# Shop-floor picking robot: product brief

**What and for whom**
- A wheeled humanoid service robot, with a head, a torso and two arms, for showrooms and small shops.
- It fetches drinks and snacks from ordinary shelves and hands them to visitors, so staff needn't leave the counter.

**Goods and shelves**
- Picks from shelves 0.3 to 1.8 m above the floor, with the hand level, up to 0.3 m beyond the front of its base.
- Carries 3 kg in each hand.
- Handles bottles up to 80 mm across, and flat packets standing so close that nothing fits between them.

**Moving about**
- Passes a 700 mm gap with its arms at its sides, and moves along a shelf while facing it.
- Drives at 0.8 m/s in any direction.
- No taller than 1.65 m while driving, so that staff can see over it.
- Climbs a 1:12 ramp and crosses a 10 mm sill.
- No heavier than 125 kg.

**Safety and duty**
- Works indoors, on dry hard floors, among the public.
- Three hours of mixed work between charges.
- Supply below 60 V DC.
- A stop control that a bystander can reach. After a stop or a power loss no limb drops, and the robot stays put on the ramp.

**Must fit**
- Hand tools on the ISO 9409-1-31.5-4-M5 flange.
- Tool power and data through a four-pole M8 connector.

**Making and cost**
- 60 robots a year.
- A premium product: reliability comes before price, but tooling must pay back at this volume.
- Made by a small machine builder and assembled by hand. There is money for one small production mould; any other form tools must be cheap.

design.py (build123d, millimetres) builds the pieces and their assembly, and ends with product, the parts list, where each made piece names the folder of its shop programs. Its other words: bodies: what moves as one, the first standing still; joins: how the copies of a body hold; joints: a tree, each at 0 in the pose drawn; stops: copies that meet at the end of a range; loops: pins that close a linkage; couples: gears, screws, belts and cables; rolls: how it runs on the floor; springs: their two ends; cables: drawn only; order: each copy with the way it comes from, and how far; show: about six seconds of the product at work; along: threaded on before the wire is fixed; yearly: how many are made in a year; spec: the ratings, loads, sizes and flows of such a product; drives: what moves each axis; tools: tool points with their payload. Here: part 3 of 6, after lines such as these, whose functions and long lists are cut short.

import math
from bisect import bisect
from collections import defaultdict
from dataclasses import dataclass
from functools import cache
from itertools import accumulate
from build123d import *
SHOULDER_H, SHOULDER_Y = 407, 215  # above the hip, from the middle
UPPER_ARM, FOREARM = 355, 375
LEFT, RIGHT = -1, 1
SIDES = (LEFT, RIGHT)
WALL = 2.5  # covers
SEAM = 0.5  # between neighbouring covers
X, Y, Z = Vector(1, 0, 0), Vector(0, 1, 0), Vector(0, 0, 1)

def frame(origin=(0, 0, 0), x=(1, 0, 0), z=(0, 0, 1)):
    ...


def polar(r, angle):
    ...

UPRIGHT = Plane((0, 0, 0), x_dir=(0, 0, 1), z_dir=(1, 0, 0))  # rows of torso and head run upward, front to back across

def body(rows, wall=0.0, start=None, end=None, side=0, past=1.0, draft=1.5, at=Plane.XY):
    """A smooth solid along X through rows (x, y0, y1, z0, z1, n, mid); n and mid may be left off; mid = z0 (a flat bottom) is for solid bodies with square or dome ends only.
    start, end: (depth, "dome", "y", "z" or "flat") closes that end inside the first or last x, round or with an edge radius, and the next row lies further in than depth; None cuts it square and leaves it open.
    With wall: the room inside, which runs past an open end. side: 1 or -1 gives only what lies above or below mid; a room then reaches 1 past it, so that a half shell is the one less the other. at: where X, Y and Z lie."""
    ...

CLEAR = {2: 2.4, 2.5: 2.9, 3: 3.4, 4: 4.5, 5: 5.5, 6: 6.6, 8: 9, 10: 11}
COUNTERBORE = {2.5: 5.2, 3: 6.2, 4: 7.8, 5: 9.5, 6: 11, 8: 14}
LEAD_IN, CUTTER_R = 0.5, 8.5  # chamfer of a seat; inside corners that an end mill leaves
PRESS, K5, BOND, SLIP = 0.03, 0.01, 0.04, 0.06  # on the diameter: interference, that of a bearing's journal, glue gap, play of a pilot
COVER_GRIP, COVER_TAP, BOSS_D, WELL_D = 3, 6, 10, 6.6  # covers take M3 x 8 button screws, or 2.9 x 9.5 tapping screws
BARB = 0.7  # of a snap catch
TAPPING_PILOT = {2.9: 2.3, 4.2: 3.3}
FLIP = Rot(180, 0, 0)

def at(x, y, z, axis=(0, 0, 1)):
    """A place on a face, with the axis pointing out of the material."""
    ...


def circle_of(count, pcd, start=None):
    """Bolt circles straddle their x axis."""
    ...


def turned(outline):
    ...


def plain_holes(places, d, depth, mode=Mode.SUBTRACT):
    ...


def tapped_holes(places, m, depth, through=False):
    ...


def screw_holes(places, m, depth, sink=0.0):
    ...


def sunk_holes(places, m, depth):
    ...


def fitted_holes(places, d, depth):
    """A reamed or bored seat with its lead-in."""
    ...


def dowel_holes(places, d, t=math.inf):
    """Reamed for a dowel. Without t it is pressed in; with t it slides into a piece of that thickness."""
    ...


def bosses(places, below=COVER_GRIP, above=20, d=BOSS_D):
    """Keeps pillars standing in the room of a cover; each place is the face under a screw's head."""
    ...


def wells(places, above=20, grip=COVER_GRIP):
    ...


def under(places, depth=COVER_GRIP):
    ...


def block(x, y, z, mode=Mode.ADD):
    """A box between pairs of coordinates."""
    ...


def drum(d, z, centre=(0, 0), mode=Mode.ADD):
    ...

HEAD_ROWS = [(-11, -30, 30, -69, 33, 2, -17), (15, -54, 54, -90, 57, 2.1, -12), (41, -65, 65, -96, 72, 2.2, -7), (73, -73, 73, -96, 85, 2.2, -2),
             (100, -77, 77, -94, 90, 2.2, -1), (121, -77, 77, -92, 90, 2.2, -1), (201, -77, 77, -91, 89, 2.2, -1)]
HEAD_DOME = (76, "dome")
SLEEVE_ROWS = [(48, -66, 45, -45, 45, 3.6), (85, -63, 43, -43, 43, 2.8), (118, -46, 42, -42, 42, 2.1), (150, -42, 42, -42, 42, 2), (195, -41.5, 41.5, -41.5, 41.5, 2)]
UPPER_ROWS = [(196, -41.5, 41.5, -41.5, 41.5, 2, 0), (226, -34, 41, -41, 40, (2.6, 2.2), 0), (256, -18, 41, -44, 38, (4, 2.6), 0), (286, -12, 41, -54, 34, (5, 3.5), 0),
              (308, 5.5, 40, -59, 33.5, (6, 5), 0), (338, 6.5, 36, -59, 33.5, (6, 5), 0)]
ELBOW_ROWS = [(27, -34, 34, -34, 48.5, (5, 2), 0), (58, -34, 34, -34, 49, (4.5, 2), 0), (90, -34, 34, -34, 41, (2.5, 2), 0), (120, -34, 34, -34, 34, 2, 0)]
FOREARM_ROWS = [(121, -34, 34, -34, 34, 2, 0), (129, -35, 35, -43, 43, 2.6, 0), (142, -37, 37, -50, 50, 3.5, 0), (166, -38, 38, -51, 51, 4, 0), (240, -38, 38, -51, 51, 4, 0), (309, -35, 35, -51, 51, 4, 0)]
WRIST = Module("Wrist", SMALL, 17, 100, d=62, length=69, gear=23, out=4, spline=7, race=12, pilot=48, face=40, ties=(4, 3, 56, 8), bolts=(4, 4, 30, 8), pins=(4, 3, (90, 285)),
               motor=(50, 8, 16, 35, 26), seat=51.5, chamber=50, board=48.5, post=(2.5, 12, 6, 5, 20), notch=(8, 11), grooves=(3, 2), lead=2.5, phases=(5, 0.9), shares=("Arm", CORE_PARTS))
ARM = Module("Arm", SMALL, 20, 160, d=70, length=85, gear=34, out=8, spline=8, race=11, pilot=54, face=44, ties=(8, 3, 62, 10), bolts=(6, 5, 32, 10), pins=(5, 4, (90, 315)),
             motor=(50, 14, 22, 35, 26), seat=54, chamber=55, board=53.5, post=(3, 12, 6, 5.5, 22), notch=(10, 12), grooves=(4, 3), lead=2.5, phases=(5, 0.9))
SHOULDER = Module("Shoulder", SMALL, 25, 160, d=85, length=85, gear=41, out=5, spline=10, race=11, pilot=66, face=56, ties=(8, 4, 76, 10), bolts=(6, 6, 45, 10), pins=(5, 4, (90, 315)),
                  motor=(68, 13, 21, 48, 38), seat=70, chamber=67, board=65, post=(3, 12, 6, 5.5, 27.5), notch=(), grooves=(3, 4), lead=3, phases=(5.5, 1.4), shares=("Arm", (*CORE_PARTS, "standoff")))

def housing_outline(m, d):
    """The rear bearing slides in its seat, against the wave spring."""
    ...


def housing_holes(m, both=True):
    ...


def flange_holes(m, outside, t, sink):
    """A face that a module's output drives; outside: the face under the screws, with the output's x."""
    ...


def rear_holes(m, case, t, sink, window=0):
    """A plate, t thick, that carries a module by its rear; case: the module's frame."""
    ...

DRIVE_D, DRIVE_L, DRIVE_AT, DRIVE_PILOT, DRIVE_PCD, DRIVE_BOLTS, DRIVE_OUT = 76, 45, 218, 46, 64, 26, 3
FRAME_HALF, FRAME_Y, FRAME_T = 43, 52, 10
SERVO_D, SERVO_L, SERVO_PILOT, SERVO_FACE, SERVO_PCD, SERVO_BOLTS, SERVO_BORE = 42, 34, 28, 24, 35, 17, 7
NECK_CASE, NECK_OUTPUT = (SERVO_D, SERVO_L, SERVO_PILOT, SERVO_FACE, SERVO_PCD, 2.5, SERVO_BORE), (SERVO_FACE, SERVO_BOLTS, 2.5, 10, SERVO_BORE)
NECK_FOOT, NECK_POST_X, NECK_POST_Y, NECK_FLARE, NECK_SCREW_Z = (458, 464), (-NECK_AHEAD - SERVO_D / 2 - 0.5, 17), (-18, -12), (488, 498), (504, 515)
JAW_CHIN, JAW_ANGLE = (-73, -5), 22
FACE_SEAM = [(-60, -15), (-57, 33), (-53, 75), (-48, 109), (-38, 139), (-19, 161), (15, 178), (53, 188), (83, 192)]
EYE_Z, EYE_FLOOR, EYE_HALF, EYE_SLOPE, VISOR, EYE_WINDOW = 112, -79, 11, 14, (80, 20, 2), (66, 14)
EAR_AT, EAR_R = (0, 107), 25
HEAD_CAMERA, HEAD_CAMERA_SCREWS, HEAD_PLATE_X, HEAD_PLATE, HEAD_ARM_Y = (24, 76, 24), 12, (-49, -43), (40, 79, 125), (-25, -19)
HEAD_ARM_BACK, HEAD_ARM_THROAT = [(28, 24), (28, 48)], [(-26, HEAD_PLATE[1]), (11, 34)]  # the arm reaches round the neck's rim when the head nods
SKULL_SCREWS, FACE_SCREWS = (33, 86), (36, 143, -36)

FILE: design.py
HEAD_OUTPUT = frame((0, NECK_POST_Y[1], 0), (1, 0, 0), (0, -1, 0))


def skull_screws():
    return [at(HEAD_PLATE_X[0], s * SKULL_SCREWS[0], SKULL_SCREWS[1], -X) for s in SIDES]


def face_screws():
    return [at(FACE_SCREWS[2] + 5, s * FACE_SCREWS[0], FACE_SCREWS[1], X) for s in SIDES]


@cache
def make_head_bracket():
    r, (half, low, high), face = SERVO_FACE / 2 + 1, HEAD_PLATE, NECK_POST_Y[1] - DRIVE_OUT
    with BuildPart() as bracket:
        with BuildSketch(Plane.XZ.offset(-HEAD_ARM_Y[1])) as arm:
            Circle(r)
            Polygon(polar(r, -40), *HEAD_ARM_BACK, (HEAD_PLATE_X[1], high), (HEAD_PLATE_X[0], high), (HEAD_PLATE_X[0], low), *HEAD_ARM_THROAT, polar(r, 130), align=None)
            fillet([arm.vertices().sort_by_distance(corner)[0] for corner in HEAD_ARM_THROAT], CUTTER_R)
        extrude(amount=HEAD_ARM_Y[1] - HEAD_ARM_Y[0])
        plain_holes([at(0, face, 0, Y)], SERVO_FACE, face - HEAD_ARM_Y[1], Mode.ADD)
        block(HEAD_PLATE_X, (-half, half), (low, high))
        fitted_holes([at(0, face, 0, Y)], NECK_OUTPUT[3], face - HEAD_ARM_Y[0])
        screw_holes([HEAD_OUTPUT * Pos(0, 0, NECK_POST_Y[1] - HEAD_ARM_Y[0]) * p for p in circle_of(4, SERVO_BOLTS)], 2.5, face - HEAD_ARM_Y[0])
        screw_holes([at(HEAD_PLATE_X[1], s * HEAD_CAMERA_SCREWS, EYE_Z, X) for s in SIDES], 3, 6)
        screw_holes(skull_screws(), 3, 6)
    return bracket.part


def eye_scoop(inset):
    with BuildSketch(Plane.XZ, mode=Mode.PRIVATE) as scoop:
        floor, half = EYE_FLOOR + inset, EYE_HALF + inset / 2
        Polygon((floor, EYE_Z - half), (floor, EYE_Z + half), (floor - 30, EYE_Z + half + EYE_SLOPE), (floor - 30, EYE_Z - half - 2.5 * EYE_SLOPE), align=None)
    return Plane.XZ * scoop.sketch_local


def before_seam(shift):
    """All that lies on the face's side of the seam."""
    points = [(x + shift, z - shift) for x, z in FACE_SEAM]
    with BuildSketch(Plane.XZ, mode=Mode.PRIVATE) as side:
        with BuildLine():
            Spline(points)
            Polyline(points[-1], (points[-1][0], 230), (-130, 230), (-130, points[0][1]), points[0])
        make_face()
    return Plane.XZ * side.sketch_local


def under_jaw():
    split(bisect_by=Plane((JAW_CHIN[0], 0, JAW_CHIN[1]), z_dir=(polar(1, 90 + JAW_ANGLE)[0], 0, polar(1, 90 + JAW_ANGLE)[1])))


@cache
def make_face_shell():
    with BuildPart() as room:
        add(body(HEAD_ROWS, WALL, end=HEAD_DOME, draft=0, at=UPRIGHT))
        extrude(eye_scoop(WALL), 100, both=True, mode=Mode.SUBTRACT)
        bosses(under(face_screws(), 5), 60, 10, 9)
    with BuildPart() as face:
        add(body(HEAD_ROWS, end=HEAD_DOME, draft=0, at=UPRIGHT))
        extrude(eye_scoop(0), 100, both=True, mode=Mode.SUBTRACT)
        add(room.part, mode=Mode.SUBTRACT)
        extrude(before_seam(0), 100, both=True, mode=Mode.INTERSECT)
        under_jaw()
        with BuildSketch(Plane.YZ.offset(EYE_FLOOR - 1)), Locations((0, EYE_Z)):
            RectangleRounded(*EYE_WINDOW, 5)
        extrude(amount=WALL + 2, mode=Mode.SUBTRACT)
        plain_holes(face_screws(), TAPPING_PILOT[2.9], 15)
    return face.part


@cache
def make_skull():
    with BuildPart() as room:
        add(body(HEAD_ROWS, WALL, end=HEAD_DOME, draft=0, at=UPRIGHT))
        bosses(face_screws(), 12, 130)
        for s in SIDES:
            block((HEAD_PLATE_X[1], HEAD_PLATE_X[1] + 10), (s * (SKULL_SCREWS[0] - 4), s * 90), (SKULL_SCREWS[1] - 5, SKULL_SCREWS[1] + 5), Mode.SUBTRACT)
    with BuildPart() as skull:
        add(body(HEAD_ROWS, end=HEAD_DOME, draft=0, at=UPRIGHT))
        add(room.part, mode=Mode.SUBTRACT)
        extrude(before_seam(SEAM / 2), 100, both=True, mode=Mode.SUBTRACT)
        under_jaw()
        wells(face_screws(), 130, 12)
        plain_holes(under(skull_screws(), 6), TAPPING_PILOT[2.9], 9)
        for s in SIDES:  # a ring marks each ear
            with Locations(at(EAR_AT[0], s * (HEAD_ROWS[4][2] - 1), EAR_AT[1], s * Y) * Pos(0, 0, -2.2)):
                add(Solid.revolve(turned([(EAR_R - 1, 0), (EAR_R + 1, 0), (EAR_R + 1, 6), (EAR_R - 1, 6)]), 360, Axis.Z), mode=Mode.SUBTRACT)
    return skull.part


@cache
def make_visor():
    with BuildPart() as visor:
        with BuildSketch():
            RectangleRounded(*VISOR[:2], 6)
        extrude(amount=VISOR[2])
    return visor.part


# ---------------------------------------------------------------- arms: x along the link, z outward

DISC_T, DISC_SINK, DISC_R, WINDOW_D = 7, 3.2, ARM.d / 2 + 0.25, 42  # the discs that carry a module
DISC_GRIP = DISC_T - DISC_SINK
ROLL_REAR = 43  # shoulder 2: its module's rear, from the arm's axis
ROLL_FACE = ROLL_REAR - SHOULDER.length
PITCH_FACE = FRAME_Y + FRAME_T + SHOULDER.length - SHOULDER_Y  # shoulder 1
SHOULDER_WEB, SHOULDER_R, SHOULDER_GRIP, ROLL_SINK, SHOULDER_CHANNEL = (-53, -43.5), SHOULDER.d / 2 + 0.5, 7, 4, (12, 5)
HOOD_R, HOOD_Y, HOOD_MOUTH, HOOD_EDGE_R, HOOD_SCREWS = 46, (-29.5, ROLL_REAR + DISC_T + COVER_GRIP), (33, -49), 5.5, (45, 135)
YOKE_Y, YOKE_R, YOKE_STEM, YOKE_DISC_T, TWIST_REAR = (ROLL_FACE - SHOULDER.out - 14, ROLL_FACE - SHOULDER.out), 29.5, 20, 10, 85
YOKE_GUSSET, YOKE_BACK, YOKE_SLOT, YOKE_GROOVE = (48, 69, -33), (61, -42), (48, 67, 8), (7, 5)
TWIST_FACE = TWIST_REAR + ARM.length
CAP_R, CAP_Y, CAP_EDGE_R, CAP_SCREWS, SLEEVE_SCREWS = 46, (-66, -30.5), 24, (37, 13), (55, 13)
FOOT_T, BEAM_HALF, BEAM_FLANGE, BEAM_WEB, BEAM_END = 11, 27, 5, (21, 26.5), 313  # the upper link is a channel, open toward the elbow's inside
ELBOW_FACE, ELBOW_RING_R, ELBOW_SKIRT, ELBOW_CLOCK, ELBOW_SCREWS = BEAM_HALF, 38, 20, 150, (67.5, 247.5)
BEAM_X, BEAM_ROOT_R, BEAM_SLOT = TWIST_FACE + ARM.out + FOOT_T, 4.2, (246, 8, 28, 9)
BEAM = [(BEAM_X - FOOT_T, -BEAM_WEB[0]), (210, -BEAM_WEB[0]), (284, -3), (305, 12.5), (UPPER_ARM - 10, 12.5), (UPPER_ARM - 10, 30), (298, 30), (278, BEAM_WEB[1]), (BEAM_X - FOOT_T, BEAM_WEB[1])]
BARREL_R, BARREL_Z, UPPER_SCREWS = 41, (ELBOW_FACE - ARM.length - COVER_GRIP, ELBOW_FACE + DISC_T), [(214, 32), (268, 32.5)]
CRANK_Z, CRANK_R, CRANK_STEM, CRANK_SINK, CRANK_DISC_T, SPIN_REAR, SPIN_FLAT, SPIN_WINDOW = (ELBOW_FACE + ARM.out, 44.5), 24, 19, 5.2, 9, 51, 28.5, 32
SPIN_FACE = SPIN_REAR + WRIST.length
CUP_X, CUP, CUP_TOP, OVAL, OVAL_T, CUP_SCREWS, ROOT_SCREWS = 10, (52, 42), 50, (48, 38), 3, (34, 13), 8
CATCH_Y, CATCH_Z, CATCH_W, CATCH_T = 32, 40.5, 10, 1.2
PRONG_Z, FORE_FOOT, FORE_FOOT_HALF, FORE_POST_X, FORE_POST_D = (48, 54), (145, 157), 21, 290, 16
FORE_FOOT_SCREWS, FORE_FOOT_DOWELS, FORE_DOWEL, WRIST_GRIP = 6, 15.5, 5, 13
CROSS_FLAT, CROSS_DROP, WRIST_CAP_T = 31.5, 39, 6
BELT_L, BELT_W, BELT_T, PULLEY_TEETH, PULLEY_PITCH = 480, 12, 2.2, 22, 8  # round teeth, 8M: it takes 48 N m on these pulleys
GUARD_Z, GUARD_GAP, GUARD_END, GUARD_PEG = (CROSS_FLAT + 0.8, CROSS_FLAT + 1.8), 1.2, 365, (340, 4.5)  # the wall between cross and belt, its gap to belt and pulley, and its peg's place and hole
BELT_Z = (GUARD_Z[1] + 1, GUARD_Z[1] + 1 + BELT_W)
PULLEY_GROOVE, PULLEY_FLANGE, BELT_PLAY, PULLEY_SINK = (5.2, 3.5), 1, 0.2, 4.2  # the groove's width and depth
JACK_Z, JACK_L, BELT_TAKE_UP = 14, 45, 1  # the screw that tensions the belt, and the travel each way
PULLEY_R = PULLEY_TEETH * PULLEY_PITCH / math.tau - 0.7
BELT_DRIVE_X, BELT_DRIVE_Z = FOREARM - (BELT_L - PULLEY_TEETH * PULLEY_PITCH) / 2, WRIST.length - PRONG_Z[0]
WRIST_BEARING, TRUNNION_FLANGE, PULLEY_SEAT, CROSS_PILOT = (17, 26, 5), (38, 4.2), 19, 10
FORK_SLOT, WRIST_BOSS, FOREARM_SCREWS, THROAT_HALF = (FOREARM_ROWS[-1][0], 33), (52, 59), [(165, -21), (165, 21), (326, 0)], 30.5
PANEL_X, PANEL_HALF, PANEL_Z, PANEL_CORNER, PANEL_EDGE_R = 139, (34.5, 33), (20, 57), 20, 6  # the raised side of the forearm
PANEL_WALL = 2  # it clears belt and pulley by 1.3
HAND_Z, HAND_R, HAND_STEM, HAND_SINK, FLANGE_X, FLANGE_R, FLANGE_TOP = (-CROSS_DROP - WRIST.out - 10, -CROSS_DROP - WRIST.out), 30, 24, 5, (56, 72), 35, 33
ISO_PCD, ISO_RECESS, ISO_DOWEL = 31.5, (20, 5), 5  # ISO 9409-1-31.5-4-M5
SOCKET_X, SOCKET_D, SOCKET_DROP, LAMP_Z, LAMP_D, RISER_X, GROOVE, LID_SCREWS = 64, 12, 26, -22, 8, 44, (7, 5), (36, 14)
BYPASS_Y, BYPASS_D = 11, 7  # the lead's way past the socket, up to the lamps and the socket's terminals
YAW_SCOOP = (22, 4.2, 22.5, -17)  # behind the flange, for the forearm's cheeks at full yaw: diameter, depth, y, floor
TOOL_BORE, SOCKET_NOSE = 6, 9  # the hole for a tool's air through the flange, and how far the socket stands out
RIM_TAP_ANGLE = 45  # tapped holes in the flange's rim, for a guard or a hose clip
WRIST_CAMERA, WRIST_CAMERA_Z, CAMERA_BRACKET, CAMERA_FEET, WRIST_CAMERA_SCREWS = (23, 42, 42), 80, (42, 70, 26, 3), (63, 7), 8
ROLL_CASE, TWIST_CASE, SPIN_CASE = frame((0, ROLL_FACE, 0), -Z, -Y), frame((TWIST_FACE, 0, 0), -Y, X), frame((SPIN_FACE, 0, 0), Z, X)


def hood_screws():
    return [at(x, HOOD_Y[1], z, Y) for x, z in (polar(SHOULDER.ties[2] / 2, a) for a in HOOD_SCREWS)]


@cache
def make_shoulder_bracket():
    """Its hub turns in the torso's opening; the lead lies in a channel that opens into the ring."""
    face, (low, top), (wide, deep), end = PITCH_FACE + SHOULDER.out, SHOULDER_WEB, SHOULDER_CHANNEL, ROLL_REAR + DISC_T
    with BuildPart() as bracket:
        with BuildSketch(Plane.XY.offset(top)):
            Circle(YOKE_R)
            Rectangle(2 * YOKE_R, end, align=(Align.CENTER, Align.MIN))
        extrude(amount=low - top)
        with BuildSketch(Plane.XY.offset(low)):
            Circle(YOKE_R)
            Rectangle(2 * YOKE_R, end, align=(Align.CENTER, Align.MIN))
            Circle(SHOULDER_R - 1, mode=Mode.INTERSECT)
        extrude(amount=face - low)
        with BuildSketch(Plane.XZ.offset(-ROLL_REAR)) as ring:
            Circle(SHOULDER_R)
            Polygon(polar(SHOULDER_R, 200), (-YOKE_R, top), (-YOKE_R, low), (YOKE_R, low), (YOKE_R, top), polar(SHOULDER_R, 340), align=None)
            fillet(ring.vertices().group_by(Axis.Y)[1], 12)
        extrude(amount=-DISC_T)
        with BuildSketch(Plane.XZ.offset(-end)), Locations((0, top - deep)):
            RectangleRounded(wide, SHOULDER_R, wide / 2 - 0.5, align=(Align.CENTER, Align.MIN))
        extrude(amount=end, mode=Mode.SUBTRACT)
        flange_holes(SHOULDER, Pos(0, 0, top), top - face, top - face - SHOULDER_GRIP)
        rear_holes(SHOULDER, ROLL_CASE, DISC_T, ROLL_SINK, SHOULDER.board + 1)
        tapped_holes(under(hood_screws()), 3, DISC_T, through=True)
    return bracket.part


def hood_outline(inset):
    half, end = HOOD_MOUTH
    with BuildSketch(Plane.XZ.offset(-HOOD_Y[0] + inset), mode=Mode.PRIVATE) as outline:
        with BuildLine():
            crown = CenterArc((0, 0), HOOD_R - inset, -20, 220)
            Polyline(crown @ 1, (inset - half, end - inset), (half - inset, end - inset), crown @ 0)
        make_face()
    return outline.sketch


@cache
def make_shoulder_hood():
    with BuildPart() as room:
        extrude(hood_outline(WALL), HOOD_Y[1] - HOOD_Y[0] + WALL - COVER_GRIP, dir=Y)
    with BuildPart() as hood:
        extrude(hood_outline(0), HOOD_Y[1] - HOOD_Y[0], dir=Y)
        fillet(hood.edges().group_by(Axis.Y)[-1].sort_by(Axis.Z)[1:], HOOD_EDGE_R)
        add(room.part, mode=Mode.SUBTRACT)
        screw_holes(hood_screws(), 3, COVER_GRIP)
    return hood.part


def yoke_screws(where):
    return [at(where[0], YOKE_Y[0] - COVER_GRIP, s * where[1], -Y) for s in SIDES]


@cache
def make_arm_yoke():
    """Past the hood a gusset deepens the stem up to the disc."""
    (back, face), (start, crest, high), inside = YOKE_Y, YOKE_GUSSET, TWIST_REAR - YOKE_DISC_T
    with BuildPart() as yoke:
        with BuildSketch() as side:
            Polygon((-YOKE_R, back), (YOKE_BACK[0], back), (TWIST_REAR, YOKE_BACK[1]), (TWIST_REAR, high), (crest, high), (start, face), (-YOKE_R, face), align=None)
            fillet(side.vertices().sort_by_distance((start, face))[0], 1.5 * CUTTER_R)
        extrude(amount=YOKE_R, both=True)
        with BuildSketch(Plane.XZ):
            Circle(YOKE_R)
            Polygon(polar(YOKE_R, -78), (start, -YOKE_STEM), (TWIST_REAR, -YOKE_STEM), (TWIST_REAR, YOKE_STEM), (start, YOKE_STEM), polar(YOKE_R, 78), align=None)
        extrude(amount=-back, mode=Mode.INTERSECT)
        with BuildSketch(Plane.YZ.offset(TWIST_REAR)):
            Circle(DISC_R)
            Polygon(polar(DISC_R, 114), (high - 4, YOKE_STEM), (high - 4, -YOKE_STEM), polar(DISC_R, 246), align=None)
        extrude(amount=-YOKE_DISC_T)
        with BuildSketch(Plane.XZ.offset(-back)), Locations((sum(YOKE_SLOT[:2]) / 2, 0)):
            SlotOverall(YOKE_SLOT[1] - YOKE_SLOT[0], YOKE_SLOT[2])
        extrude(amount=back - high, mode=Mode.SUBTRACT)
        block((0, YOKE_SLOT[0] + YOKE_SLOT[2] / 2), (back, back + YOKE_GROOVE[1]), (-YOKE_GROOVE[0] / 2, YOKE_GROOVE[0] / 2), Mode.SUBTRACT)
        flange_holes(SHOULDER, frame((0, back, 0), X, -Y), face - back, face - back - SHOULDER_GRIP)
        rear_holes(ARM, TWIST_CASE, TWIST_REAR - inside, DISC_SINK, WINDOW_D)
        tapped_holes(under(yoke_screws(CAP_SCREWS) + yoke_screws(SLEEVE_SCREWS)), 3, COVER_TAP)
    return yoke.part


@cache
def make_arm_sleeve():
    with BuildPart() as room:
        add(body(SLEEVE_ROWS, WALL, draft=0))
        bosses(yoke_screws(SLEEVE_SCREWS))
    with BuildPart() as sleeve:
        add(body(SLEEVE_ROWS, draft=0))
        add(room.part, mode=Mode.SUBTRACT)
        wells(yoke_screws(SLEEVE_SCREWS))
    return sleeve.part


def cap_form(inset):
    end = SLEEVE_ROWS[0][0] - SEAM + inset
    with BuildPart(mode=Mode.PRIVATE) as form:
        with BuildSketch(Plane.XZ.offset(-CAP_Y[1] - inset)):
            Circle(CAP_R - inset)
            Rectangle(end, 2 * (CAP_R - inset), align=(Align.MIN, Align.CENTER))
        extrude(amount=CAP_Y[1] - CAP_Y[0])
        fillet(form.edges().group_by(Axis.Y)[0].sort_by(Axis.X)[:-1], CAP_EDGE_R - inset)
    return form.part


@cache
def make_shoulder_cap():
    with BuildPart() as room:
        add(cap_form(WALL))
        bosses(yoke_screws(CAP_SCREWS))
    with BuildPart() as cap:
        add(cap_form(0))
        add(room.part, mode=Mode.SUBTRACT)
        wells(yoke_screws(CAP_SCREWS))
    return cap.part


UPPER_FLANGE = frame((BEAM_X, 0, 0), Z, X)


def elbow_case(side):
    return Pos(UPPER_ARM, 0, ELBOW_FACE) * Rot(0, 0, -side * ELBOW_CLOCK)


@cache
def make_upper_link(side):
    """The channel ends in a wall that cradles the elbow module, and a skirt ties it to the ring."""
    inner, (x, y, long, wide) = BEAM_HALF - BEAM_FLANGE, BEAM_SLOT
    with BuildPart() as link:
        with BuildSketch(Plane.XY.offset(ELBOW_FACE)) as beam:
            Polygon(*BEAM, align=None)
            with Locations((UPPER_ARM, 0)):
                Circle(ELBOW_RING_R)
            fillet(beam.vertices().filter_by_position(Axis.X, BEAM_X + 1, UPPER_ARM), BEAM_ROOT_R)
        extrude(amount=-2 * BEAM_HALF)
        block((UPPER_ARM - ELBOW_RING_R + 16, 2 * UPPER_ARM), (-BARREL_R, BARREL_R), (-BEAM_HALF, ELBOW_FACE - ELBOW_SKIRT), Mode.SUBTRACT)
        drum(2 * ELBOW_RING_R, (ELBOW_FACE, ELBOW_FACE + DISC_T), (UPPER_ARM, 0))
        drum(2 * DISC_R, (-BEAM_HALF, ELBOW_FACE), (UPPER_ARM, 0), Mode.SUBTRACT)
        with BuildSketch(Plane.XZ.offset(-BEAM_WEB[0])), Locations(((BEAM_X + BEAM_END) / 2, 0)):
            RectangleRounded(BEAM_END - BEAM_X, 2 * inner, BEAM_ROOT_R)
        extrude(amount=2 * BEAM_WEB[0], mode=Mode.SUBTRACT)
        with BuildSketch(Plane.XY.offset(-inner)), Locations((x, y)):  # the lead leaves here
            SlotOverall(long, wide)
        extrude(amount=-BEAM_FLANGE, mode=Mode.SUBTRACT)
        flange_holes(ARM, UPPER_FLANGE, FOOT_T, 0)
        fitted_holes([elbow_case(LEFT) * FLIP], ARM.pilot, DISC_T)
        screw_holes([elbow_case(LEFT) * Pos(0, 0, DISC_T) * p for p in ARM.tie_places()], 3, DISC_T, DISC_SINK)
        dowel_holes([elbow_case(LEFT) * ARM.front_pin() * FLIP], ARM.pins[1], DISC_T)
        if side == RIGHT:
            mirror(about=Plane.XZ, mode=Mode.REPLACE)
    return link.part


def upper_screws(side):
    return [at(x, -side * y, -COVER_GRIP, -Z) for x, y in UPPER_SCREWS]


def barrel_screws(side):
    return [Pos(UPPER_ARM + x, -side * y, BARREL_Z[0]) * FLIP for x, y in (polar(ARM.ties[2] / 2, ELBOW_CLOCK + a) for a in ELBOW_SCREWS)]


@cache
def make_upper_cover(side, half):
    """half: 1 is the outer one, -1 the inner one with the barrel's lid."""
    end = BARREL_Z[half > 0]
    with BuildPart() as room:
        add(body(UPPER_ROWS, WALL, side=half, draft=0))
        drum(2 * (BARREL_R - WALL), (-half, end + (1 if half > 0 else COVER_GRIP)), (UPPER_ARM, 0))
        bosses(upper_screws(LEFT), COVER_GRIP + 10, 70)
        for x, y in UPPER_SCREWS:
            block((x - 3, x + 3), (y, 2 * y), (-10, 10), Mode.SUBTRACT)
    with BuildPart() as barrel:
        drum(2 * BARREL_R, (0, end), (UPPER_ARM, 0))
        if half < 0:
            fillet(barrel.edges().sort_by(Axis.Z)[0], 2.5)
    with BuildPart() as cover:
        add(body(UPPER_ROWS, side=half, draft=0))
        add(barrel.part)
        add(room.part, mode=Mode.SUBTRACT)
        if half > 0:
            plain_holes(under(upper_screws(LEFT)), TAPPING_PILOT[2.9], 8)
        else:
            wells(upper_screws(LEFT), 70)
            screw_holes(barrel_screws(LEFT), 3, COVER_GRIP)
        if side == RIGHT:
            mirror(about=Plane.XZ, mode=Mode.REPLACE)
    return cover.part


def cup_screws():
    return [Pos(CUP_SCREWS[0], s * CUP_SCREWS[1], CRANK_Z[1] + COVER_GRIP) for s in SIDES]


def root_screws():
    return [at(SPIN_REAR - CRANK_DISC_T / 2, s * ROOT_SCREWS, -SPIN_FLAT - COVER_GRIP, -Z) for s in SIDES]


@cache
def make_elbow_crank():
    t, r, inside = CRANK_Z[1] - CRANK_Z[0], WRIST.d / 2, SPIN_REAR - CRANK_DISC_T
    with BuildPart() as crank:
        with BuildSketch(Plane.XY.offset(CRANK_Z[0])):
            Circle(CRANK_R)
            Polygon(polar(CRANK_R, -83), (inside, -CRANK_STEM), (SPIN_REAR, -CRANK_STEM), (SPIN_REAR, CRANK_STEM), (inside, CRANK_STEM), polar(CRANK_R, 83), align=None)
        extrude(amount=t)
        with BuildSketch(Plane.YZ.offset(SPIN_REAR)):
            Circle(r)
            Polygon(polar(r, 23), (CRANK_STEM, CRANK_Z[0]), (-CRANK_STEM, CRANK_Z[0]), polar(r, 157), align=None)
            with Locations((0, -SPIN_FLAT)):
                Rectangle(WRIST.d, WRIST.d, align=(Align.CENTER, Align.MAX), mode=Mode.SUBTRACT)
        extrude(amount=-CRANK_DISC_T)
        chamfer(crank.edges().filter_by(Axis.Y).sort_by_distance((SPIN_REAR, 0, CRANK_Z[1]))[0], CRANK_DISC_T / 2)  # the lead bends over this corner
        flange_holes(ARM, Pos(0, 0, CRANK_Z[1]), t, CRANK_SINK)
        rear_holes(WRIST, SPIN_CASE, CRANK_DISC_T, 0, SPIN_WINDOW)
        tapped_holes(under(cup_screws()), 3, t, through=True)
        tapped_holes(under(root_screws()), 3, COVER_TAP)
    return crank.part


def clear_of_barrel():
    drum(2 * BARREL_R + 2, (-BARREL_R, CRANK_Z[0]), mode=Mode.SUBTRACT)

@cache
def make_elbow_outer_cover():
    with BuildPart() as room:
        add(body(ELBOW_ROWS, WALL, side=1, draft=0))
        split(bisect_by=Plane.XY.offset(CUP_TOP - 4.5), keep=Keep.BOTTOM)
        with BuildSketch(Plane.XY.offset(CRANK_Z[0] - 1)), Locations((CUP_X, 0)):
            Ellipse(CUP[0] - 2 * WALL - 1, CUP[1] - 2 * WALL - 1)
        extrude(amount=CUP_TOP)
        for s in SIDES:  # shelves for the screws, ledges for the cap's catches
            block((CUP_SCREWS[0] - 5, CUP_SCREWS[0] + 5), (s * (CUP_SCREWS[1] - 5), s * CUP[1]), (CRANK_Z[1], CRANK_Z[1] + COVER_GRIP), Mode.SUBTRACT)
            block((CUP_X - CATCH_W, CUP_X + CATCH_W), (s * (CATCH_Y + 0.1), s * CUP[1]), (CATCH_Z, CATCH_Z + 2), Mode.SUBTRACT)
    with BuildPart() as cup:
        with BuildSketch(Plane.XY.offset(CRANK_Z[0])), Locations((CUP_X, 0)):
            Ellipse(*CUP)
        extrude(amount=CUP_TOP - CRANK_Z[0])
        fillet(cup.edges().sort_by(Axis.Z)[-1], 3.5)
    with BuildPart() as cover:
        add(body(ELBOW_ROWS, side=1, draft=0))
        clear_of_barrel()
        add(cup.part)
        add(room.part, mode=Mode.SUBTRACT)
        screw_holes(cup_screws(), 3, COVER_GRIP)
    return cover.part


@cache
def make_elbow_inner_cover():
    with BuildPart() as room:
        add(body(ELBOW_ROWS, WALL, side=-1, draft=0))
        block((SPIN_REAR - CRANK_DISC_T + 0.2, SPIN_REAR - 0.2), (-ROOT_SCREWS - 4.5, ROOT_SCREWS + 4.5), (-BARREL_R, -SPIN_FLAT), Mode.SUBTRACT)
    with BuildPart() as cover:
        add(body(ELBOW_ROWS, side=-1, draft=0))
        add(room.part, mode=Mode.SUBTRACT)
        clear_of_barrel()
        wells(root_screws())
    return cover.part


@cache
def make_elbow_cap():
    """Its underside is z = 0. Pushed sideways, it bends one catch and frees the other."""
    hook = CATCH_Z - CUP_TOP - 0.1
    tip = hook - 2.6
    with BuildPart() as cap:
        with BuildSketch():
            Ellipse(*OVAL)
        extrude(amount=OVAL_T)
        fillet(cap.edges().sort_by(Axis.Z)[-1], 2)
        with BuildSketch(Plane.YZ):
            Polygon((CATCH_Y - CATCH_T, 1), (CATCH_Y - CATCH_T, tip), (CATCH_Y - 0.3, tip), (CATCH_Y + 0.1 + BARB, hook - 0.4), (CATCH_Y + 0.1 + BARB, hook), (CATCH_Y, hook), (CATCH_Y, 1), align=None)
            mirror(about=Plane.YZ)
        extrude(amount=CATCH_W / 2, both=True)
    return cap.part


PRONG_SCREWS = [Pos(sum(FORE_FOOT) / 2, s * FORE_FOOT_SCREWS) for s in SIDES] + [Pos(FORE_POST_X, 0)]
PRONG_DOWELS = [Pos(sum(FORE_FOOT) / 2, s * FORE_FOOT_DOWELS) for s in SIDES]


@cache
def make_forearm_foot():
    face, ends = SPIN_FACE + WRIST.out, [turn * Pos(0, 0, PRONG_Z[0]) for turn in (Pos(), FLIP)]
    with BuildPart() as foot:
        block(FORE_FOOT, (-FORE_FOOT_HALF, FORE_FOOT_HALF), (-PRONG_Z[0], PRONG_Z[0]))
        plain_holes([at(FORE_FOOT[0], 0, 0, X)], WRIST.face, FORE_FOOT[0] - face, Mode.ADD)
        flange_holes(WRIST, frame((FORE_FOOT[1], 0, 0), Z, X), FORE_FOOT[1] - face, FORE_FOOT[1] - face - WRIST_GRIP)
        tapped_holes([end * p for end in ends for p in PRONG_SCREWS[:2]], 4, 10)
        dowel_holes([end * p for end in ends for p in PRONG_DOWELS], FORE_DOWEL)
    return foot.part


def forearm_screws():
    return [Pos(x, y, PRONG_Z[1] + PANEL_WALL) for x, y in FOREARM_SCREWS]


@cache
def make_forearm_plate():
    t, top, r, wide = PRONG_Z[1] - PRONG_Z[0], Pos(0, 0, PRONG_Z[1]), WRIST_BEARING[1] / 2 + 5.5, 25
    with BuildPart() as plate:
        with BuildSketch(Plane.XY.offset(PRONG_Z[0])):
            edge = [(FORE_FOOT[0], FORE_FOOT_HALF), (FORE_FOOT[1] + 4, wide), (BELT_DRIVE_X + 40, wide), (FOREARM, r)]
            Polygon(*[(x, -y) for x, y in edge], *edge[::-1], align=None)
            with Locations((FOREARM, 0)):
                Circle(r)
            with Locations(((BELT_DRIVE_X + FORE_POST_X) / 2 - 8, 0)):
                SlotOverall(FORE_POST_X - BELT_DRIVE_X - 6, 20, mode=Mode.SUBTRACT)
        extrude(amount=t)
        for across, depth in ((CLEAR[3], t), (COUNTERBORE[3], DISC_SINK)):  # the module slides in these to tension the belt
            with BuildSketch(top * Pos(BELT_DRIVE_X, 0)), Locations(*WRIST.tie_places()):
                SlotCenterToCenter(2 * BELT_TAKE_UP, across)
            extrude(amount=-depth, mode=Mode.SUBTRACT)
        sunk_holes([top * p for p in PRONG_SCREWS], 4, t)
        dowel_holes([Pos(0, 0, PRONG_Z[0]) * p * FLIP for p in PRONG_DOWELS], FORE_DOWEL, t)
        fitted_holes([Pos(FOREARM, 0, PRONG_Z[0]) * FLIP], WRIST_BEARING[1] - PRESS / 2, WRIST_BEARING[2])
        plain_holes([top * Pos(FOREARM, 0)], WRIST_BEARING[1] - 2, t)
        plain_holes([top * Pos(GUARD_PEG[0], 0)], GUARD_PEG[1], t)
        tapped_holes(under(forearm_screws(), PANEL_WALL), 3, t, through=True)
    return plate.part


FORE_POST = [(0, -PRONG_Z[0]), (FORE_POST_D / 2, -PRONG_Z[0], LEAD_IN), (FORE_POST_D / 2, PRONG_Z[0], LEAD_IN), (0, PRONG_Z[0])]


@cache
def make_forearm_post():
    with BuildPart() as post:
        revolve(turned(FORE_POST), Axis.Z)
        tapped_holes([at(0, 0, s * PRONG_Z[0], s * Z) for s in SIDES], 4, 10)
        tapped_holes([at(-FORE_POST_D / 2, 0, JACK_Z, -X)], 6, FORE_POST_D, through=True)
    return post.part


@cache
def make_forearm_throat():
    """It sits on the post, and closes the fork between the two covers and the inner side of the cover that holds the belt.
    A rim on that wall fills the room between the belt's runs up to the pulley; it lies against the plate, where a peg places it."""
    (end, _), half, top, (peg_x, peg) = FORK_SLOT, THROAT_HALF, JACK_Z - 8, GUARD_PEG
    between, round_pulley = PULLEY_R - PULLEY_GROOVE[1] - GUARD_GAP, PULLEY_R + BELT_T + GUARD_GAP
    with BuildPart() as throat:
        with BuildSketch(Plane.XY.offset(GUARD_Z[1])) as hollow:
            with Locations((end, 0)):
                Rectangle(GUARD_END - end, 2 * (between - WALL), align=(Align.MIN, Align.CENTER))
            with Locations((FOREARM, 0)):
                Circle(round_pulley + WALL, mode=Mode.SUBTRACT)
        block((end - WALL, GUARD_END), (-half, half), GUARD_Z)
        block((end - WALL, GUARD_END), (-between, between), (GUARD_Z[1], PRONG_Z[0]))
        extrude(hollow.sketch, PRONG_Z[0], mode=Mode.SUBTRACT)
        drum(2 * round_pulley, (0, PRONG_Z[0]), (FOREARM, 0), Mode.SUBTRACT)
        drum(peg + WALL, (GUARD_Z[1], PRONG_Z[0]), (peg_x, 0))
        drum(peg - 0.2, (PRONG_Z[0], PRONG_Z[1] - 2), (peg_x, 0))
        chamfer(throat.edges().sort_by(Axis.Z)[-1], LEAD_IN)
        block((end - WALL, end), (-half, half), (-half, GUARD_Z[0]))
        block((FORE_POST_X, end), (-WALL / 2, WALL / 2), (-half, top))
        drum(FORE_POST_D + 2 * WALL, (-half, top), (FORE_POST_X, 0))
        drum(FORE_POST_D + 0.2, (-half, half), (FORE_POST_X, 0), Mode.SUBTRACT)
    return throat.part


def forearm_panel(inset):
    root, tip = (half - inset for half in PANEL_HALF)
    with BuildPart(mode=Mode.PRIVATE) as panel:
        with BuildSketch(Plane.XY.offset(PANEL_Z[0])) as outline:
            with BuildLine():
                Polyline((FOREARM, tip), (PANEL_X + inset, root), (PANEL_X + inset, -root), (FOREARM, -tip))
                TangentArc((FOREARM, -tip), (FOREARM, tip), tangent=(FOREARM - PANEL_X - inset, root - tip))
            make_face()
            fillet(outline.vertices().group_by(Axis.X)[0], PANEL_CORNER - inset)
        extrude(amount=PANEL_Z[1] - PANEL_Z[0] - inset)
        fillet(panel.edges().group_by(Axis.Z)[-1], PANEL_EDGE_R - inset)
    return panel.part


@cache
def make_forearm_cover():
    (end, half), (boss_d, boss_z) = FORK_SLOT, WRIST_BOSS
    with BuildPart() as room:
        add(body(FOREARM_ROWS, WALL, side=1, past=0.2, draft=0))
        split(bisect_by=Plane.YZ.offset(end), keep=Keep.BOTTOM)
        add(forearm_panel(PANEL_WALL))
        bosses(forearm_screws(), PANEL_WALL)
    with BuildPart() as cover:
        add(body(FOREARM_ROWS, side=1, draft=0))
        add(forearm_panel(0))
        with Locations((FOREARM, 0)):
            add(Solid.revolve(turned([(0, PANEL_Z[1] - 1), (boss_d / 2, PANEL_Z[1] - 1), (boss_d / 2, boss_z, 1.5), (0, boss_z)]), 360, Axis.Z))
        add(room.part, mode=Mode.SUBTRACT)
        block((end, 2 * FOREARM), (-BARREL_R, BARREL_R), (-1, half), Mode.SUBTRACT)
        wells(forearm_screws(), grip=PANEL_WALL)
    return cover.part


def pulley_rim(side, flange):
    """Teeth, and a flange on one side: the two pulleys have theirs on opposite sides, and guide the belt between them."""
    (wide, deep), ends = PULLEY_GROOVE, (BELT_Z[0] - BELT_PLAY, BELT_Z[1] + BELT_PLAY)
    with BuildSketch(Plane.XY.offset(ends[0])) as teeth:
        Circle(PULLEY_R)
        with PolarLocations(PULLEY_R, PULLEY_TEETH):
            SlotOverall(2 * deep, wide, mode=Mode.SUBTRACT)
    extrude(teeth.sketch_local.moved(Pos(0, 0, ends[0])), ends[1] - ends[0])
    drum(2 * (PULLEY_R + BELT_T), (ends[side > 0], ends[side > 0] + side * flange))


@cache
def make_drive_pulley():
    face, top = BELT_DRIVE_Z + WRIST.out, BELT_Z[1] + BELT_PLAY + PULLEY_FLANGE
    with BuildPart() as pulley:
        pulley_rim(1, PULLEY_FLANGE)
        drum(WRIST.face, (face, BELT_Z[0]))
        flange_holes(WRIST, Pos(0, 0, top), top - face, top - face - WRIST_GRIP)
    return pulley.part


PULLEY_TOP, TRUNNION_TOP = BELT_Z[1] + BELT_PLAY, CROSS_FLAT + TRUNNION_FLANGE[1]
CROSS_DOWELS = circle_of(2, WRIST.bolts[2], 0)


@cache
def make_wrist_pulley():
    """The trunnion's flange lies inside it. Its own flange turns in the throat's wall, and hides teeth and nips from the fork."""
    top, t = Pos(0, 0, PULLEY_TOP), PULLEY_TOP - TRUNNION_TOP
    with BuildPart() as pulley:
        pulley_rim(-1, BELT_Z[0] - BELT_PLAY - GUARD_Z[0])
        drum(TRUNNION_FLANGE[0] + 0.4, (CROSS_FLAT, TRUNNION_TOP), mode=Mode.SUBTRACT)
        fitted_holes([Pos(0, 0, TRUNNION_TOP) * FLIP], PULLEY_SEAT, t)
        screw_holes([top * p for p in WRIST.bolt_places()], 4, t, PULLEY_SINK)
        fitted_holes([Pos(0, 0, TRUNNION_TOP) * p * FLIP for p in CROSS_DOWELS], 4, t)
    return pulley.part


@cache
def make_belt():
    with BuildPart() as belt:
        with BuildSketch(Plane.XY.offset(BELT_Z[0])), Locations(((BELT_DRIVE_X + FOREARM) / 2, 0)):
            SlotCenterToCenter(FOREARM - BELT_DRIVE_X, 2 * (PULLEY_R + BELT_T))
            SlotCenterToCenter(FOREARM - BELT_DRIVE_X, 2 * PULLEY_R + 0.02, mode=Mode.SUBTRACT)
        extrude(amount=BELT_Z[1] - BELT_Z[0])
    return belt.part


STUB = (WRIST_BEARING[0] + K5) / 2
WRIST_TRUNNION = [(0, CROSS_FLAT - 2), ((CROSS_PILOT - SLIP) / 2, CROSS_FLAT - 2, 0.3), ((CROSS_PILOT - SLIP) / 2, CROSS_FLAT), (TRUNNION_FLANGE[0] / 2, CROSS_FLAT), (TRUNNION_FLANGE[0] / 2, TRUNNION_TOP, 0.3),
                  ((PULLEY_SEAT - SLIP) / 2, TRUNNION_TOP), ((PULLEY_SEAT - SLIP) / 2, PRONG_Z[0], 0.3), (STUB, PRONG_Z[0]), (STUB, PRONG_Z[0] + WRIST_BEARING[2], 0.3), (0, PRONG_Z[0] + WRIST_BEARING[2])]


@cache
def make_wrist_trunnion():
    top = Pos(0, 0, TRUNNION_TOP)
    with BuildPart() as trunnion:
        revolve(turned(WRIST_TRUNNION), Axis.Z)
        screw_holes([top * p for p in WRIST.bolt_places()], 4, TRUNNION_FLANGE[1])
        dowel_holes([Pos(0, 0, CROSS_FLAT) * p * FLIP for p in CROSS_DOWELS], 4, TRUNNION_FLANGE[1])
    return trunnion.part


CROSS_BLANK = 2 * math.ceil(math.hypot(CROSS_FLAT, TRUNNION_FLANGE[0] / 2))


@cache
def make_wrist_cross():
    """The wrist module's housing, with two pads for the trunnions; the pulley's pad has dowels."""
    pads, r, half = [frame((s * CROSS_FLAT, 0, -CROSS_DROP), Y, s * X) for s in SIDES], WRIST.d / 2, TRUNNION_FLANGE[0] / 2
    with BuildPart() as cross:
        revolve(turned(housing_outline(WRIST, CROSS_BLANK + 2)), Axis.Z)
        with BuildSketch():
            Circle(r)
            Polygon(polar(r, -64), (CROSS_FLAT, -half), (CROSS_FLAT, half), polar(r, 64), polar(r, 116), (-CROSS_FLAT, half), (-CROSS_FLAT, -half), polar(r, 244), align=None)
        extrude(amount=-WRIST.length, mode=Mode.INTERSECT)
        housing_holes(WRIST, both=False)
        fitted_holes(pads, CROSS_PILOT, 2.5)
        tapped_holes([pad * p for pad in pads for p in WRIST.bolt_places()], 4, 6)
        dowel_holes([pads[0] * p for p in CROSS_DOWELS], 4)
    return cross.part


@cache
def make_wrist_cap():
    with BuildPart() as cap:
        drum(WRIST.d, (0, WRIST_CAP_T))
        fillet(cap.edges().sort_by(Axis.Z)[-1], 4.5)
        drum(WRIST.chamber, (0, WRIST_CAP_T - WALL), mode=Mode.SUBTRACT)
        wells([Pos(0, 0, COVER_GRIP) * p for p in WRIST.tie_places()[::2]])
    return cap.part


# ---------------------------------------------------------------- hands: x along the tool, z up from the wrist's middle

HAND_FLANGE, TOOL_FACE = frame((0, 0, HAND_Z[0]), X, -Z), frame((FLANGE_X[1], 0, 0), Z, X)
DOWEL_PLACE = Pos(ISO_PCD / 2, 0)


def lid_screws():
    return [at(LID_SCREWS[0], s * LID_SCREWS[1], HAND_Z[0], -Z) for s in SIDES]


def camera_feet():
    return [Pos(CAMERA_FEET[0], s * CAMERA_FEET[1], FLANGE_TOP) for s in SIDES]


def rim_taps():
    return [Rot(s * RIM_TAP_ANGLE, 0, 0) * Pos(SOCKET_X, 0, FLANGE_R) for s in SIDES]


def hand_outline():
    with BuildSketch(mode=Mode.PRIVATE) as outline:
        Circle(HAND_R)
        Polygon(polar(HAND_R, -84), (FLANGE_X[0], -HAND_STEM), (FLANGE_X[1], -HAND_STEM), (FLANGE_X[1], HAND_STEM), (FLANGE_X[0], HAND_STEM), polar(HAND_R, 84), align=None)
    return outline.sketch


@cache
def make_hand_bracket():
    t = HAND_Z[1] - HAND_Z[0]
    with BuildPart() as bracket:
        extrude(Pos(0, 0, HAND_Z[0]) * hand_outline(), t)
        with BuildSketch(Plane.YZ.offset(FLANGE_X[0])):
            Circle(FLANGE_R)
            Polygon(polar(FLANGE_R, 205), (-HAND_STEM, HAND_Z[1]), (HAND_STEM, HAND_Z[1]), polar(FLANGE_R, 335), align=None)
            with Locations((0, FLANGE_TOP)):
                Rectangle(2 * FLANGE_R, FLANGE_R, align=(Align.CENTER, Align.MIN), mode=Mode.SUBTRACT)
        extrude(amount=FLANGE_X[1] - FLANGE_X[0])
        for s in SIDES:
            drum(YAW_SCOOP[0], (YAW_SCOOP[3], FLANGE_TOP), (FLANGE_X[0] + YAW_SCOOP[1] - YAW_SCOOP[0] / 2, s * YAW_SCOOP[2]), Mode.SUBTRACT)
        flange_holes(WRIST, HAND_FLANGE, t, HAND_SINK)
        with BuildSketch(Plane.XY.offset(HAND_Z[0])):
            for start, end in ((Vector(), Vector(RISER_X, 0)), (Vector(RISER_X, 0), Vector(SOCKET_X - 9, BYPASS_Y)), (Vector(SOCKET_X - 9, BYPASS_Y), Vector(SOCKET_X, BYPASS_Y))):
                SlotCenterPoint((start + end) / 2, end, GROOVE[0])
        extrude(amount=GROOVE[1], mode=Mode.SUBTRACT)
        plain_holes([at(RISER_X, 0, HAND_Z[0], -Z)], BYPASS_D, t)
        plain_holes([at(SOCKET_X, BYPASS_Y, HAND_Z[0], -Z)], BYPASS_D, LAMP_Z - HAND_Z[0])
        plain_holes([at(SOCKET_X, 0, HAND_Z[0], -Z)], SOCKET_D, LAMP_Z + 5 - HAND_Z[0])
        plain_holes([at(SOCKET_X, FLANGE_R, LAMP_Z, Y)], LAMP_D, 2 * FLANGE_R)
        fitted_holes([TOOL_FACE], *ISO_RECESS)
        plain_holes([TOOL_FACE], TOOL_BORE, FLANGE_X[1] - FLANGE_X[0])
        tapped_holes([TOOL_FACE * p for p in circle_of(4, ISO_PCD)], 5, 10)
        fitted_holes([TOOL_FACE * DOWEL_PLACE], ISO_DOWEL - PRESS / 2, 6)
        plain_holes([TOOL_FACE * DOWEL_PLACE], ISO_DOWEL - 0.2, 7.5)
        tapped_holes(lid_screws(), 3, t, through=True)
        tapped_holes(camera_feet(), 3, COVER_TAP + 1)
        tapped_holes(rim_taps(), 5, 6)
    return bracket.part


@cache
def make_hand_lid():
    with BuildPart() as lid:
        extrude(hand_outline(), 1)
        screw_holes([Pos(p.position.X, p.position.Y, 1) for p in lid_screws()], 3, 1)
        plain_holes([Pos(SOCKET_X, 0, 1)], SOCKET_D + 0.5, 1)
    return lid.part


@cache
def make_tool_socket():
    """It has the M8 x 1 thread of IEC 61076-2-104; z = 0 is the bracket's underside."""
    with BuildPart() as socket:
        drum(SOCKET_D + PRESS, (6, 12))
        drum(8, (0, 6))
        drum(SOCKET_D - 1, (-SOCKET_NOSE, 0))
        drum(8, (-SOCKET_NOSE, -1), mode=Mode.SUBTRACT)
    return socket.part


@cache
def make_tool_plug():
    with BuildPart() as plug:
        drum(SOCKET_D, (-SOCKET_DROP - 7, -SOCKET_NOSE))
        drum(8, (-SOCKET_NOSE, -2))
        plain_holes([at(22, 0, -SOCKET_DROP, X)], 9, 22, Mode.ADD)
        plain_holes([at(42, 0, -SOCKET_DROP, X)], 7, 22, Mode.ADD)
    return plug.part


@cache
def make_status_lamp():
    with BuildPart() as lamp:
        revolve(turned([(0, -12), (LAMP_D / 2 + 0.05, -12, 0.5), (LAMP_D / 2 + 0.05, 2.5, 1.5), (0, 2.5)]), Axis.Z)
    return lamp.part


@cache
def make_camera_bracket():
    back, front, wide, t = CAMERA_BRACKET
    with BuildPart() as bracket:
        with BuildSketch(Plane.XZ) as angle:
            with Locations((back, FLANGE_TOP)):
                Rectangle(front - back, WRIST_CAMERA_Z + 10 - FLANGE_TOP, align=Align.MIN)
            fillet(angle.vertices().sort_by_distance((0, 0, 0))[0], 2 * t)
            with Locations((back + t, FLANGE_TOP + t)):
                RectangleRounded(100, 100, t, align=Align.MIN, mode=Mode.SUBTRACT)
        extrude(amount=wide / 2, both=True)
        screw_holes([p * Pos(0, 0, t) for p in camera_feet()] + [at(back, s * WRIST_CAMERA_SCREWS, WRIST_CAMERA_Z, -X) for s in SIDES], 3, t)
    return bracket.part


ADAPTER_D, ADAPTER_L, ADAPTER_FLOOR, ADAPTER_BORE, ADAPTER_PCD, ADAPTER_ANGLES = 55, 38, 8, 41, 48, (20, 160, 200, 340)
COLLAR_D, COLLAR_T = 62, 10
CASE_X, CASE_HALF, CASE_HEAD, CASE_Z, CASE_SPLIT, CASE_WALL = (FLANGE_X[1] + ADAPTER_L + COLLAR_T, 254), 27, (206, 33.5), 17, 11.4, 3
CASE_BEVEL, BEVEL_X = 4, (139, 195)  # along the four edges of the case's waist
CASE_SCREWS, CASE_LID_SCREWS, CASE_ENTRY = [(y, z) for y in (-12, 12) for z in (-10, 2)], [(125, 21), (211, 28.5)], (190, -5, 8)
EARTH_SCREW = at(CASE_ENTRY[0], CASE_HALF, 4, Y)  # it takes the lead's braid
CLIP_SCREWS = [at(s * (COLLAR_D / 2 - 1), 0, COLLAR_T / 2, s * X) for s in SIDES]  # in the collar's rim, for cable clips
MOTOR_D, MOTOR_X, MOTOR_BLOCK, MOTOR_SCREWS, BLOCK_SCREWS = 26, (136, 200), (8, 42, 20), 8.5, 17
MOTOR_SHAFT, MOTOR_FLAT, SET_SCREW_X = (4, 19), 1.5, 217  # its diameter and length, and its flat from the axis
WORM_BEARING, THRUST_BEARING, WORM_BUSH = (7, 14, 5), (5, 11, 4.5), (5, 7, 5)  # behind the worm's hub, and both on its nose
GEAR_MODULE, WORM_D, WORM_X, WHEEL_TEETH, GEAR_FACE, BACKLASH = 1, 10, (MOTOR_X[1] + MOTOR_BLOCK[0], 239), 24, 5, 0.25
GEAR_RIM_R, GEAR_HUB_D, GEAR_HUB_PLAY = 13.25, 21, 0.1  # a worm wheel's outside, and the bores that its hubs fill
GEAR_BOX_X, GEAR_BOX_HALF, GEAR_FLOOR, GEAR_WALL, GEAR_BOX_FLANKS = (WORM_X[0], 215, 252), 8, 1.5, 1.2, (118, 40)  # rear face, start of the room, front; where its flanks leave the wheels
WORM_ROOM, BEARING_BOSS, GEAR_BOX_SCREWS = (20, 3.5), (7.5, 10.5), 11  # width and corner; half width and height
CRANK_AT, LINK_OFFSET, BAR, BAR_W, BAR_T, DRIVE_PIN_AT = (232, (WORM_D + WHEEL_TEETH * GEAR_MODULE) / 2), (14, -9), 62, 8, 3, 7.5
BAR_Z, PIN_D, DRIVE_PIN_D, PIN_PLAY, PIVOT_L, PIN_L = GEAR_BOX_HALF + 0.2, 4, 3, 0.05, 32, 22
JAW_ANGLE_NOW, JAW_OPEN = 30, 90
JAW_X, JAW_T, JAW_HALF, PAD_T, PAD_SCREWS = (24, 80), 8, 9, 3, (41, 53)  # from the crank's tip
CARRIER_T, CARRIER_GRIP = 3, 3.3  # the plate under a pad, and what its screws clamp
GRIP_X, BOTTLE = 326, (62.6, -104, 58, 84, 28)  # across, foot, shoulder, neck, its diameter
BLOCK_HALF, BLOCK_L, BLOCK_CHAMFER, LANCE_D, LANCE_L, LANCE_FLANGE_T, PUMP, CUP_L = 27, 44, 6, 26, 132, 8, (24, 24), 42
GAUGE_PORT = at(0, 1.5 - LANCE_D / 2, 89, -Y)  # a sunk screw with sealant closes it
PUMP_ENTRY = at(-BLOCK_HALF, 0, 26, -X)  # for the pump's lead, in the block's lower side
G_THREAD, G_PITCH, G_CORE = 9.73, 0.907, 8.8  # G1/8


def tool_root(length, angles):
    """What every tool has toward the flange, along z from 0."""
    drum(ADAPTER_BORE, (ADAPTER_FLOOR, length), mode=Mode.SUBTRACT)
    screw_holes([Pos(0, 0, ADAPTER_FLOOR) * p for p in circle_of(4, ISO_PCD)], 5, ADAPTER_FLOOR)
    plain_holes([Pos(0, 0, ADAPTER_FLOOR) * DOWEL_PLACE], ISO_DOWEL + 0.1, ADAPTER_FLOOR)
    tapped_holes([Pos(*polar(ADAPTER_PCD / 2, a), length) for a in angles], 3, 8)


SPIGOT = [(0, -4), ((ISO_RECESS[0] - SLIP) / 2, -4, LEAD_IN), ((ISO_RECESS[0] - SLIP) / 2, 0)]
ADAPTER = [*SPIGOT, (ADAPTER_D / 2, 0, LEAD_IN), (ADAPTER_D / 2, ADAPTER_L, LEAD_IN), (ADAPTER_BORE / 2, ADAPTER_L, LEAD_IN), (ADAPTER_BORE / 2, ADAPTER_FLOOR), (0, ADAPTER_FLOOR)]
REGISTER = (ADAPTER_BORE - SLIP) / 2
GRIPPER_COLLAR = [(0, -2), (REGISTER, -2, LEAD_IN), (REGISTER, 0), (COLLAR_D / 2, 0, 1), (COLLAR_D / 2, COLLAR_T, 1), (0, COLLAR_T)]
LANCE = [(3, -2), (REGISTER, -2, LEAD_IN), (REGISTER, 0), (BLOCK_HALF, 0, LEAD_IN), (BLOCK_HALF, LANCE_FLANGE_T, 0.2), (LANCE_D / 2 + 3, LANCE_FLANGE_T), (LANCE_D / 2, LANCE_FLANGE_T + 6),
         (LANCE_D / 2 - 1, LANCE_L, 1), (3, LANCE_L)]


@cache
def make_tool_adapter():
    with BuildPart() as adapter:
        revolve(turned(ADAPTER), Axis.Z)
        tool_root(ADAPTER_L, ADAPTER_ANGLES)
    return adapter.part


def case_screws():
    """In the collar's frame."""
    return [Pos(z, -y, -2) * FLIP for y, z in CASE_SCREWS]


@cache
def make_gripper_collar():
    with BuildPart() as collar:
        revolve(turned(GRIPPER_COLLAR), Axis.Z)
        screw_holes([Pos(*polar(ADAPTER_PCD / 2, a), COLLAR_T) for a in ADAPTER_ANGLES], 3, COLLAR_T)
        screw_holes(case_screws(), 4, COLLAR_T + 2)
        plain_holes(under(CLIP_SCREWS, -1), COUNTERBORE[4], 1)
        tapped_holes(CLIP_SCREWS, 4, 9)
    return collar.part


def pivots(side):
    return Pos(CRANK_AT[0], side * CRANK_AT[1]), Pos(CRANK_AT[0] + LINK_OFFSET[0], side * (CRANK_AT[1] + LINK_OFFSET[1]))


def case_outline():
    start, half = CASE_HEAD
    edge = [(CASE_X[0], CASE_HALF), (start - 7, CASE_HALF), (start, half), (CRANK_AT[0] + 6, half), (CASE_X[1], CRANK_AT[1])]
    with BuildSketch(mode=Mode.PRIVATE) as outline:
        Polygon(*[(x, -y) for x, y in edge], *edge[::-1], align=None)
        fillet(outline.vertices().group_by(Axis.X)[1], CUTTER_R)
    return outline.sketch


def case_lid_screws(z):
    return [Pos(x, s * y, z) for x, y in CASE_LID_SCREWS for s in SIDES]


def motor_bay(z, depth):
    with BuildSketch(Plane.XY.offset(z), mode=Mode.PRIVATE) as bay, Locations(((CASE_X[0] + 12 + MOTOR_X[1]) / 2 + 1.5, 0)):
        RectangleRounded(MOTOR_X[1] - CASE_X[0] - 9, MOTOR_D + 2, 3.5)
    extrude(bay.sketch, depth, mode=Mode.SUBTRACT)


def bevel_lines():
    """A pointed cutter runs along these, 1 outside the edge."""
    return [[(x, s * (CASE_HALF + 1)) for x in BEVEL_X] for s in SIDES]


def case_bevels(face):
    with BuildSketch(face, mode=Mode.PRIVATE) as tracks:
        for start, end in bevel_lines():
            SlotCenterPoint((Vector(start) + Vector(end)) / 2, end, 2 * (CASE_BEVEL + 1))
    extrude(tracks.sketch, CASE_BEVEL + 0.5, taper=45, mode=Mode.SUBTRACT)


def gear_box_outline(start, grown=0.0):
    r, (rear, front) = GEAR_RIM_R + 0.5 + GEAR_WALL + grown, GEAR_BOX_FLANKS
    a, b = (Vector(CRANK_AT) + Vector(polar(r, angle)) for angle in GEAR_BOX_FLANKS)
    edge = [(start, a.Y + (a.X - start) / math.tan(math.radians(rear))), (a.X, a.Y), (b.X, b.Y), (GEAR_BOX_X[2], b.Y + (b.X - GEAR_BOX_X[2]) / math.tan(math.radians(front)))]
    with BuildSketch(mode=Mode.PRIVATE) as outline:
        Polygon(*[(x, -y) for x, y in edge], *edge[::-1], align=None)
        with Locations(*[pivots(s)[0] for s in SIDES]):
            Circle(r)
    return outline.sketch


def gear_box_screws(z):
    return [Pos(sum(GEAR_BOX_X[:2]) / 2, s * GEAR_BOX_SCREWS, z) for s in SIDES]


def block_screws(x):
    return [at(x, s * BLOCK_SCREWS, 0, -X) for s in SIDES]
